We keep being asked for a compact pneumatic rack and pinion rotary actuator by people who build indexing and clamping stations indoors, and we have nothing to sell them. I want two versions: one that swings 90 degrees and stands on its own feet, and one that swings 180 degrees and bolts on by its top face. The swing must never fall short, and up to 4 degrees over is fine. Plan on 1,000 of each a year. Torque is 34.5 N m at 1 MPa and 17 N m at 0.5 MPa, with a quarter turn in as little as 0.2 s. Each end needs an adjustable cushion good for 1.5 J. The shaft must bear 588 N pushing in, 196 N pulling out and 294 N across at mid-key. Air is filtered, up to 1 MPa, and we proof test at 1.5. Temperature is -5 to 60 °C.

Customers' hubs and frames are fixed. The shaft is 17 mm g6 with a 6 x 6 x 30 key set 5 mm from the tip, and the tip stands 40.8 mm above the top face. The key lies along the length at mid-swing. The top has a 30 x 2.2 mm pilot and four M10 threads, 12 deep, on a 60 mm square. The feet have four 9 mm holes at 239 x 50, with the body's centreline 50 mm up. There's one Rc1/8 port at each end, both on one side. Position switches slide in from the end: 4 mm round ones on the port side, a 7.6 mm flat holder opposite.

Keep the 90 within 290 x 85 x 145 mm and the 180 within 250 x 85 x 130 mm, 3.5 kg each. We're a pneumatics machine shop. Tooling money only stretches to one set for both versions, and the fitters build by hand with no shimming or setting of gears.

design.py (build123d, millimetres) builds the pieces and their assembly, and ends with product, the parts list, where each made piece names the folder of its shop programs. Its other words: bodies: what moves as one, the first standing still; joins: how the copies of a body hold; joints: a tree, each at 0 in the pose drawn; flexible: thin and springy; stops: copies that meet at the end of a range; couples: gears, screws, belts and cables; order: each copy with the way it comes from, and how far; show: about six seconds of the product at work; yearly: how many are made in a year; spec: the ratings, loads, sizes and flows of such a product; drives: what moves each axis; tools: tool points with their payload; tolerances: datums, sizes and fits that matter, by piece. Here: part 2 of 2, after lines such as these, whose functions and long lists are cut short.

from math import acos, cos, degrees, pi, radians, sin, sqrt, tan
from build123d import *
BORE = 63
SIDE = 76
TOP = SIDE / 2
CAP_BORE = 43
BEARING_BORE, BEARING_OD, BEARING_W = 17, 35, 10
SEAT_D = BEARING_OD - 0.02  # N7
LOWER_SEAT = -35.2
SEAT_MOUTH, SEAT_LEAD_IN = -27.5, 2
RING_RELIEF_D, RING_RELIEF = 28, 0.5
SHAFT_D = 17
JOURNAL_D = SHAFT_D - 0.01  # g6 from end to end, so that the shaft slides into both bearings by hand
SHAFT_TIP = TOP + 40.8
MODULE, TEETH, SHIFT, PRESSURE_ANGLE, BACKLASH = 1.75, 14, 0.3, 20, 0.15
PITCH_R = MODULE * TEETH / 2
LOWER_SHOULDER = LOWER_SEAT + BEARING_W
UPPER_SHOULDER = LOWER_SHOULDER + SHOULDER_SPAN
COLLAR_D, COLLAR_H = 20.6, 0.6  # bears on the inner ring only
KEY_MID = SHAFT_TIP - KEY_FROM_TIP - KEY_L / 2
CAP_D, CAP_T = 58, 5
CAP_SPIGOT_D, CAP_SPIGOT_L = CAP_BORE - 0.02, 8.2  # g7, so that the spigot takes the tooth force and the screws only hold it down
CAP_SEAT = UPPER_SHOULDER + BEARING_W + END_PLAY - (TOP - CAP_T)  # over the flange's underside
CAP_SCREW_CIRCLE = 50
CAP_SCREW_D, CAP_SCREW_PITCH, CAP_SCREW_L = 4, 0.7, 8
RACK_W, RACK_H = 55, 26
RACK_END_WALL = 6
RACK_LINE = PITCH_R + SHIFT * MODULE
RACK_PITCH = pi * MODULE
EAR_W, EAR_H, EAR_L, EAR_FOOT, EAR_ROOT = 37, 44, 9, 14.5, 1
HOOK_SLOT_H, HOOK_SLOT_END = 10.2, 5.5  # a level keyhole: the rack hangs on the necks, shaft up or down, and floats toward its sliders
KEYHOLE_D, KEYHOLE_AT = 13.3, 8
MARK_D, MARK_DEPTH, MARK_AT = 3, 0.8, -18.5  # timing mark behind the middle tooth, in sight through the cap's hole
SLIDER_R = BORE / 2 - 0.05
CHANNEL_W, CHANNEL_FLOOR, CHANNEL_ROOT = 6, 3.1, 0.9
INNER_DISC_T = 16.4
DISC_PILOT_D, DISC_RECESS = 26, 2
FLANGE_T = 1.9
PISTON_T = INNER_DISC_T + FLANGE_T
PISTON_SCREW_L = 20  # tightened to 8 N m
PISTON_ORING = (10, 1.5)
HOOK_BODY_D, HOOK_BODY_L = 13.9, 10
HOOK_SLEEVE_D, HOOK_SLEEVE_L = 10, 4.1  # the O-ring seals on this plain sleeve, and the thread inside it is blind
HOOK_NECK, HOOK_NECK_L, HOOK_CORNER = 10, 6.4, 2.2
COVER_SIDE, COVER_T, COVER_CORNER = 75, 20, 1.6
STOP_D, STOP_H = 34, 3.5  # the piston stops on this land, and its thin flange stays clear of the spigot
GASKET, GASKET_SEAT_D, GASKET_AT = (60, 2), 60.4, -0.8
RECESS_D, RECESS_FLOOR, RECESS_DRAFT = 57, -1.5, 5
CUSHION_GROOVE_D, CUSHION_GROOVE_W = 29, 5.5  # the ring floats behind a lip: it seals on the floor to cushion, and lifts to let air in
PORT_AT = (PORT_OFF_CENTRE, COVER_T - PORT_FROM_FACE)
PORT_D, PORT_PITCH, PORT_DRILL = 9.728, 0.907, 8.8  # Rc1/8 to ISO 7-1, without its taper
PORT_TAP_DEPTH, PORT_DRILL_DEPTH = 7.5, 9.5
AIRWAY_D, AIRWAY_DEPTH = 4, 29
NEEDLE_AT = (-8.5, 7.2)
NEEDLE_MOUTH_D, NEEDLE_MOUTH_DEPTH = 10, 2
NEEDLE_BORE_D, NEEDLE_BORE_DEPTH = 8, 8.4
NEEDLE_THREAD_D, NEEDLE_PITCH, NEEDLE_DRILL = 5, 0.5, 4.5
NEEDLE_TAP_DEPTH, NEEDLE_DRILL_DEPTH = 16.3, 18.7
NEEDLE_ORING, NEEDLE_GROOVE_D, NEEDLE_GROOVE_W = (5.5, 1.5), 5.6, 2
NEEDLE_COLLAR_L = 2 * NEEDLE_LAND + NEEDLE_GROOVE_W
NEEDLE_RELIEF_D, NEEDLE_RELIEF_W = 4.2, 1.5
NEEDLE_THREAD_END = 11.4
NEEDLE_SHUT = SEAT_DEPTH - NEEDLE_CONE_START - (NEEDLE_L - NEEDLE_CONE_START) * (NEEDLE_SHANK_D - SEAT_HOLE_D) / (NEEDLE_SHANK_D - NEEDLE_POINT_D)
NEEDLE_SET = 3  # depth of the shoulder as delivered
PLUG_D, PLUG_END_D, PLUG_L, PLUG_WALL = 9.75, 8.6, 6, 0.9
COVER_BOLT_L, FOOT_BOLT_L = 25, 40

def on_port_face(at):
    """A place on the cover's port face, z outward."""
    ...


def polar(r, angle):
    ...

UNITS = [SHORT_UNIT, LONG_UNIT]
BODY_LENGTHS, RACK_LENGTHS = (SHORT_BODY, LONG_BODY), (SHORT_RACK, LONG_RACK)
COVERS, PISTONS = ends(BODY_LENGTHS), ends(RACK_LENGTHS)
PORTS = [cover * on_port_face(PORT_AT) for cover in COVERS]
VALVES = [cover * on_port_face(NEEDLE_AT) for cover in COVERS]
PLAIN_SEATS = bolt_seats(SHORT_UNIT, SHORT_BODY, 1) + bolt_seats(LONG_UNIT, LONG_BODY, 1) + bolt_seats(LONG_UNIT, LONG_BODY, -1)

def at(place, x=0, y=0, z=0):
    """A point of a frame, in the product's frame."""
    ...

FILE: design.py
def way(place, x=0, y=0, z=1):
    """A direction of a frame, in the product's frame."""
    return [round(v, 6) for v in (place * Pos(x, y, z)).position - place.position]


def copies(name, *numbers):
    return [f"{name}-{n}" for n in numbers]


def put(names, place=None, direction=(0, 0, 1), travel=30):
    return {"put": names, "from": way(place, *direction), "travel": travel} if place else {"put": names}


VERSIONS = [dict(name=name, n=n, unit=unit, body=f"{size} body-1", rack=f"{size} rack-1", ends=(2 * n - 1, 2 * n), length=length,
                 half_stroke=(length - rack_length) / 2 - STOP_H - PISTON_T)
            for name, size, n, unit, length, rack_length in zip(("90", "180"), ("Short", "Long"), (1, 2), UNITS, BODY_LENGTHS, RACK_LENGTHS)]
MM_PER_DEGREE = radians(PITCH_R)
PRESSURE, PISTON_FORCE, TORQUE = 10, 3120, 34.5  # bar, N and N m at the highest working pressure
SHAFT_LOADS = [(588, (0, 0, -1)), (196, (0, 0, 1)), (294, (0, 1, 0))]  # N: push, pull and across
NEEDLE_RANGE = [360 * (NEEDLE_SET - depth) / NEEDLE_PITCH for depth in (NEEDLE_SHUT, NEEDLE_MOUTH_DEPTH)]
PLAIN_BOLTS = {1: (1, 2), 2: (3, 4), 3: (5, 6, 9, 10), 4: (7, 8, 11, 12)}
bodies, joins, joints, stops, couples, drives, order = {"frame": []}, [], [], [], [], [], []

for v in VERSIONS:
    unit, n, pair, half = v["unit"], v["n"], v["ends"], v["half_stroke"]
    rack_joint, shaft_joint, shaft = f"rack {v['name']}", f"shaft {v['name']}", f"Pinion shaft-{n}"
    four = range(4 * n - 3, 4 * n + 1)
    lower, upper = ([f"Bearing outer ring-{k}", f"Bearing inner ring-{k}"] for k in pair)
    bodies[rack_joint] = [v["rack"], *copies("Spring pin", *four)] + [c for name in (
        "Slider", "Connecting screw", "Inner piston disc", "Piston seal", "Magnet ring", "Piston O-ring", "Outer piston disc", "Piston screw with thread lock") for c in copies(name, *pair)]
    # The inner rings are a sliding fit, and turn with the shaft by friction alone
    bodies[shaft_joint] = [shaft, f"Key-{n}", lower[1], upper[1]]
    # The key is a light drive fit, h9 in P9, and the user's hub keeps it in
    joins += [[f"Key-{n}", shaft, "press"], [lower[0], v["body"], "press"], [upper[0], f"Shaft cap-{n}", "press"]]
    joins += [[f"Spring pin-{k}", other, "press"] for k in four for other in (v["rack"], f"Slider-{(k + 1) // 2}")]
    joints += [{"name": shaft_joint, "type": "hinge", "on": "frame", "moves": shaft_joint, "at": at(unit), "axis": way(unit), "range": [-half / MM_PER_DEGREE, half / MM_PER_DEGREE]},
               {"name": rack_joint, "type": "slide", "on": "frame", "moves": rack_joint, "at": at(unit), "axis": way(unit, 1, 0, 0), "range": [-half, half]}]
    stops += [{"joint": rack_joint, "at": side * half, "between": [f"Outer piston disc-{k}", f"End cover-{k}"]} for side, k in zip((1, -1), pair)]
    couples.append({"follows": shaft_joint, "drive": rack_joint, "ratio": 1 / MM_PER_DEGREE, "between": [shaft, v["rack"]]})
    # 3,117 mm2 of piston at 0.5 and at 1 MPa; at the pitch radius, less a tenth for friction, the shaft gives 17 and 34.5 N m
    drives.append({"joint": rack_joint, "by": [v["body"], f"Inner piston disc-{pair[0]}"], "rated": PISTON_FORCE / 2, "peak": PISTON_FORCE, "speed": 100, "brake": False})

    order += [put([v["body"]], unit, travel=SIDE), put(lower, unit, travel=80),
              {"group": rack_joint, "steps": [put([v["rack"]]), put(copies("Spring pin", *four), unit, (0, -1, 0), 10), put(copies("Slider", *pair), unit, (0, -1, 0), 10),
                                              *[{"put": [f"Connecting screw-{k}"], "path": [way(unit, 0, KEYHOLE_AT, 0), way(PISTONS[k - 1], z=15)]} for k in pair]]},
              put([f"@{rack_joint}"], unit, (1, 0, 0), v["length"])]
    # Timing: the rack is held by its two open ends, level and with its mark under the middle of the cap's hole, and the shaft goes in with its keyway along the bore
    order += [put([shaft], unit, travel=80), {"group": f"cap {n}", "steps": [put([f"Shaft cap-{n}"]), put(upper, unit, (0, 0, -1), 15)]},
              put([f"@cap {n}"], unit, travel=60), put(copies("Cap screw", *four), unit, travel=15)]
    # The pistons come after the shaft, whose teeth keep the rack from rolling while their screws are tightened
    for k in pair:
        piston = PISTONS[k - 1]
        order += [{"group": f"piston {k}", "steps": [put([f"Inner piston disc-{k}"]), *[put([f"{name}-{k}"], piston, travel=20) for name in ("Piston seal", "Magnet ring", "Piston O-ring", "Outer piston disc")]]},
                  put([f"@piston {k}"], piston, travel=50), put([f"Piston screw with thread lock-{k}"], piston, travel=45)]
    for k in pair:
        cover, valve = COVERS[k - 1], VALVES[k - 1]
        bodies[f"needle {k}"], bodies[f"plug {k}"] = [f"Cushion needle-{k}", f"Needle seal-{k}"], [f"Port plug-{k}"]
        joins.append([f"Needle washer-{k}", f"End cover-{k}", "press"])
        shut, wide = NEEDLE_RANGE
        joints += [{"name": f"needle {k}", "type": "screw", "on": "frame", "moves": f"needle {k}", "at": at(valve), "axis": way(valve), "pitch": NEEDLE_PITCH, "range": [shut, wide],
                    "holds_by": [f"Needle seal-{k}", f"End cover-{k}"]},
                   {"name": f"plug {k}", "type": "slide", "on": "frame", "moves": f"plug {k}", "at": at(PORTS[k - 1]), "axis": way(valve), "range": [0, 2 * PLUG_L], "loose": True}]
        stops += [{"joint": f"needle {k}", "at": shut, "between": [f"Cushion needle-{k}", f"End cover-{k}"]}, {"joint": f"needle {k}", "at": wide, "between": [f"Cushion needle-{k}", f"Needle washer-{k}"]}]
        order += [{"group": f"needle {k}", "steps": [put([f"Cushion needle-{k}"]), put([f"Needle seal-{k}"], valve, travel=10)]},
                  {"group": f"cover {k}", "steps": [put([f"End cover-{k}"]), put([f"Cushion ring-{k}"], cover, (0, 0, -1), 10), put([f"Tube gasket-{k}"], cover, (0, 0, -1), 10),
                                                    put([f"@needle {k}"], valve, travel=25), put([f"Needle washer-{k}"], valve, travel=10)]},
                  put([f"@cover {k}"], cover, travel=15), put(copies("Spring washer", *PLAIN_BOLTS[k]), cover, travel=15), put(copies("Cover bolt", *PLAIN_BOLTS[k]), cover, travel=40)]
        if n == 1:
            both = (2 * k - 1, 2 * k)
            order += [put(copies("Spacer", *both), cover, travel=15), put([f"Foot-{k}"], cover, travel=15),
                      put(copies("Spring washer", *(len(PLAIN_SEATS) + j for j in both)), cover, travel=15), put(copies("Foot bolt", *both), cover, travel=45)]
    order += [put([f"Key-{n}"], unit, (-1, 0, 0), 10), put(copies("Port plug", *pair), unit, (0, -1, 0), 10)]

flows = [{"of": "air", "bar": PRESSURE, "in": at(port, z=-PORT_TAP_DEPTH), "out": at(cover, y=BORE / 4, z=-STOP_H - 2), "bore": AIRWAY_D} for port, cover in zip(PORTS, COVERS)]
# With the boss in the cushion ring, the trapped air leaves by the needle alone
flows += [{"of": "air", "bar": PRESSURE, "in": at(COVERS[k - 1], y=(STOP_D + RECESS_D) / 4, z=RECESS_FLOOR - 1), "out": at(PORTS[k - 1], z=-PORT_TAP_DEPTH),
           "open": {f"rack {v['name']}": side * v["half_stroke"], f"needle {k}": NEEDLE_RANGE[1]}, "shut": {f"rack {v['name']}": side * v["half_stroke"], f"needle {k}": NEEDLE_RANGE[0]}}
          for v in VERSIONS for side, k in zip((1, -1), v["ends"])]
work = [{"drive": f"rack {v['name']}", "by": "fluid", "out": f"shaft {v['name']}", "travel": int(v["name"]), "newtons": 1000 * TORQUE, "rated": PISTON_FORCE} for v in VERSIONS]
loads = [load for v in VERSIONS for load in (
    {"joint": f"shaft {v['name']}", "newton_metres": TORQUE}, {"in": v["body"], "bar": PRESSURE},
    *[{"on": f"Pinion shaft-{v['n']}", "newtons": force, "way": way(v["unit"], *direction), "at": at(v["unit"], z=KEY_MID)} for force, direction in SHAFT_LOADS])]
STROKE_90, STROKE_180 = (v["half_stroke"] for v in VERSIONS)
ANODISED, BLACK = "#d5dcdd anodised aluminium", "blackened steel"


def thread(male, d, pitch, place, start, end):
    return {"male": male, "d": d, "pitch": pitch, "from": at(place, z=start), "to": at(place, z=end)}


def drawing(datums, *features):
    return {"general": "ISO 2768-mK", "datums": datums, "features": list(features)}


def flat(point, band):
    """A plane face, held within plus or minus band."""
    return {"at": point, "place": band}


def fit(point, nominal, drawn, deviations, **more):
    """A round face, held within the standard's deviations from its nominal size."""
    return {"at": point, "size": [round(nominal + d - drawn, 3) for d in deviations], **more}


# All sizes hold after coating.
# Swing: both ends of the body, the rack's length, four discs and two stops move the stroke by 0.27 at most, 1.3 degrees: 90.9 to 93.4 and 181.1 to 183.7.
# End play: the body's two floors, the cap's floor and the shoulders take 0.14 of its 0.2 at most, and the bearings' widths only add to it: 0.06 to 0.58.
# Mesh: the rack's back, the sliders' thickness and the place of the shaft take 0.18 at most of the 0.25 that the rack can move toward the pinion.
MILLED_FACE, TURNED_FACE, RACK_FACE, GROUND_BACK, SPAN, MOULDED_FACE = 0.035, 0.025, 0.05, 0.03, 0.045, 0.08
N7_35, G7_43, G6_17 = (-0.033, -0.008), (-0.034, -0.009), (-0.017, -0.006)
RING_FLOOR, COLLAR_FACE, STOP_LAND = (SEAT_D + RING_RELIEF_D) / 4, (COLLAR_D + SHAFT_D) / 4, (STOP_D + CUSHION_GROOVE_D) / 4
tolerances = {
    **{name: drawing([[length / 3, 0, TOP], [0, CAP_BORE / 2, TOP - 2 * CAP_T], [length / 3, 0, BORE / 2]],
                     {"at": [length / 3, 0, BORE / 2], "size": "H9", "ra": 0.4},
                     {"at": [0, CAP_BORE / 2, TOP - 2 * CAP_T], "size": "H7", "position": 0.05},
                     fit([0, SEAT_D / 2, (LOWER_SEAT + SEAT_MOUTH) / 2], BEARING_OD, SEAT_D, N7_35, position=0.02, ra=1.6),
                     flat([0, RING_FLOOR, LOWER_SEAT], MILLED_FACE), flat([0, CAP_SCREW_CIRCLE / 2, TOP - CAP_T], MILLED_FACE),
                     *[flat([side * length / 2, 0, (TOP + BORE / 2) / 2 + 1], MILLED_FACE) for side in (-1, 1)])
       for name, length in zip(("Short body", "Long body"), BODY_LENGTHS)},
    **{name: drawing([[0, MODULE - RACK_LINE, 0], [-length / 2, -EAR_W / 3, 0], [RACK_PITCH, MARK_AT, -RACK_H / 2]],
                     flat([0, -RACK_W / 2, 0], GROUND_BACK), flat([length / 2, -EAR_W / 3, 0], RACK_FACE),
                     *[flat([end * (length - RACK_END_WALL) / 2, 0, side * HOOK_SLOT_H / 2], RACK_FACE) for end in (-1, 1) for side in (-1, 1)])
       for name, length in zip(("Short rack", "Long rack"), RACK_LENGTHS)},
    "Slider": drawing([[0, CHANNEL_W, sqrt(SLIDER_R ** 2 - CHANNEL_W ** 2) - RACK_W / 2]], flat([0, CHANNEL_W, 0], MOULDED_FACE)),  # its thickness under the crown
    "Inner piston disc": drawing([[DISC_PILOT_D * 2 / 3, 0, 0]], flat([DISC_PILOT_D * 2 / 3, 0, INNER_DISC_T], TURNED_FACE)),
    "Outer piston disc": drawing([[DISC_PILOT_D * 2 / 3, 0, 0]], flat([STOP_LAND, 0, FLANGE_T], TURNED_FACE)),
    "End cover": drawing([[COVER_SIDE / 2 - 2, 0, 0]], flat([STOP_LAND, 0, -STOP_H], TURNED_FACE)),
    "Connecting screw": drawing([[(HOOK_SLEEVE_D + HOOK_BODY_D) / 4, 0, 0], [HOOK_BODY_D / 2, 0, -HOOK_BODY_L / 2]],
                                *[flat([*polar(HOOK_NECK / 2, angle), -HOOK_BODY_L - HOOK_NECK_L / 2], MILLED_FACE) for angle in range(0, 360, 90)]),
    "Shaft cap": drawing([[CAP_SCREW_CIRCLE / 2, 0, 0], [CAP_SPIGOT_D / 2, 0, -CAP_SPIGOT_L / 2]],
                         fit([CAP_SPIGOT_D / 2, 0, -CAP_SPIGOT_L / 2], CAP_BORE, CAP_SPIGOT_D, G7_43),
                         fit([SEAT_D / 2, 0, -CAP_SPIGOT_L / 2], BEARING_OD, SEAT_D, N7_35, position=0.02, ra=1.6), flat([RING_FLOOR, 0, CAP_SEAT], TURNED_FACE)),
    "Pinion shaft": drawing([[COLLAR_FACE, 0, LOWER_SHOULDER], [JOURNAL_D / 2, 0, KEY_MID]],
                            *[fit([JOURNAL_D / 2, 0, z], SHAFT_D, JOURNAL_D, G6_17, ra=0.8) for z in (KEY_MID, LOWER_SEAT + BEARING_W / 2)], flat([COLLAR_FACE, 0, UPPER_SHOULDER], SPAN)),
}

product = {
    "name": "Pneumatic rack and pinion rotary actuator, bore 63: 90 degree version on feet and 180 degree version",
    "yearly": 1000,  # of each version
    "pieces": {
        "Short body": {"folder": "short_body", "material": "aluminium 6063-T6", "finish": ANODISED},
        "Long body": {"folder": "long_body", "material": "aluminium 6063-T6", "finish": ANODISED},
        "End cover": {"folder": "end_cover", "material": "aluminium A380", "finish": "#c6cdd4 paint",
                      "threads": [thread(False, NEEDLE_THREAD_D, NEEDLE_PITCH, on_port_face(NEEDLE_AT), -NEEDLE_BORE_DEPTH, -NEEDLE_TAP_DEPTH),
                                  thread(False, PORT_D, PORT_PITCH, on_port_face(PORT_AT), 0, -PORT_TAP_DEPTH)]},
        "Shaft cap": {"folder": "shaft_cap", "material": "aluminium 6061-T6", "finish": ANODISED},
        "Pinion shaft": {"folder": "pinion_shaft", "material": "steel C45", "finish": "bright steel"},
        "Short rack": {"folder": "short_rack", "material": "steel C45", "finish": BLACK},
        "Long rack": {"folder": "long_rack", "material": "steel C45", "finish": BLACK},
        "Slider": {"folder": "slider", "material": "acetal (POM)", "finish": "white plastic"},
        "Inner piston disc": {"folder": "inner_piston_disc", "material": "aluminium 6061-T6", "finish": "grey anodised aluminium"},
        "Outer piston disc": {"folder": "outer_piston_disc", "material": "aluminium 6061-T6", "finish": "aluminium"},
        "Connecting screw": {"folder": "connecting_screw", "material": "steel C45", "finish": BLACK},
        "Cushion needle": {"folder": "cushion_needle", "material": "brass C360", "finish": "brass",
                           "threads": [thread(True, NEEDLE_THREAD_D, NEEDLE_PITCH, Location(), -NEEDLE_COLLAR_L - NEEDLE_RELIEF_W, -NEEDLE_THREAD_END)]},
        "Foot": {"folder": "foot", "material": "steel DC01", "finish": "nickel"},
        "Spacer": {"folder": "spacer", "material": "free-cutting steel 11SMnPb30", "finish": BLACK},
        "Bearing inner ring": {"bought": "BEARING 6003"},
        "Bearing outer ring": {"bought": "BEARING 6003"},
        "Key": {"bought": "parallel key DIN6885 A 6 x 6 x 30, steel C45", "material": "steel C45", "finish": "#66686c steel", "grams": 8},
        "Cover bolt": {"bought": f"ISO4762 M8x{COVER_BOLT_L}", "finish": BLACK},
        "Foot bolt": {"bought": f"ISO4762 M8x{FOOT_BOLT_L}", "finish": BLACK},
        "Piston screw with thread lock": {"bought": f"ISO4762 M8x{PISTON_SCREW_L}", "finish": BLACK},
        "Cap screw": {"bought": "cross recessed pan head screw JIS B 1111 M4 x 8, with a locking patch", "material": "steel", "finish": "nickel", "grams": 1.4,
                      "threads": [thread(True, CAP_SCREW_D, CAP_SCREW_PITCH, Location(), 0, -CAP_SCREW_L)]},
        "Spring washer": {"bought": "spring lock washer M8, DIN 7980, square section, 8.1 x 12.7 x 2", "material": "zinc steel", "finish": "zinc steel", "grams": 1},
        "Spring pin": {"bought": "slotted spring pin ISO 8752 2 x 6, heavy duty, 2.82 kN", "material": "spring steel", "finish": "oiled spring steel", "grams": 0.09, "flexible": True},
        "Needle washer": {"bought": "self-locking toothed push-in ring for a plain 10 mm bore, 10.3 x 5.6 x 0.3, spring steel", "material": "spring steel", "finish": BLACK, "grams": 0.1, "flexible": True},
        "Magnet ring": {"bought": "bonded ferrite piston magnet ring 62 x 48 x 5, magnetised axially", "material": "bonded ferrite", "finish": "#3b3532 plastic", "grams": 22},
        "Piston seal": {"bought": "pneumatic piston U-cup seal 63 x 53 x 6.5, NBR, 16 bar", "material": "rubber NBR", "finish": "black rubber", "grams": 5},
        "Cushion ring": {"bought": "pneumatic cushion seal 20 x 28 x 5, NBR", "material": "rubber NBR", "finish": "black rubber", "grams": 1.7},
        "Tube gasket": {"bought": "ORING %gx%g" % GASKET, "material": "rubber NBR"},
        "Piston O-ring": {"bought": "ORING %gx%g" % PISTON_ORING, "material": "rubber NBR"},
        "Needle seal": {"bought": "ORING %gx%g" % NEEDLE_ORING, "material": "rubber NBR"},
        "Port plug": {"bought": "push-in dust plug for 1/8 ports, LDPE", "material": "LDPE", "finish": "#c9c9c6 plastic", "grams": 0.2},
    },
    "tolerances": tolerances,
    "bodies": bodies,
    "joins": joins,
    "joints": joints,
    "stops": stops,
    "couples": couples,
    "drives": drives,
    "tools": [{"on": f"Pinion shaft-{v['n']}", "at": at(v["unit"], z=SHAFT_TIP), "payload_kg": 60} for v in VERSIONS],  # the rated push along the shaft
    "order": order,
    "show": [{"move": {"rack 90": STROKE_90, "rack 180": STROKE_180}, "seconds": 1},
             {"move": {"rack 90": -STROKE_90, "rack 180": -STROKE_180}, "seconds": 2},
             {"move": {"rack 90": STROKE_90, "rack 180": STROKE_180}, "seconds": 2},
             {"move": {"rack 90": 0, "rack 180": 0}, "seconds": 1}],
    # Supply: compressed air at 0.1 to 1 MPa through a 5/2 valve outside; the actuator has no wire or board, and switches are bought apart
    "spec": {"grams": 2700 + 400 + 3100, "celsius": [-5, 60], "flows": flows, "work": work, "loads": loads,
             "mates": [["End cover-1", "G1/8"], ["Short body-1", "M10"], ["Long body-1", "M10"]]},
}
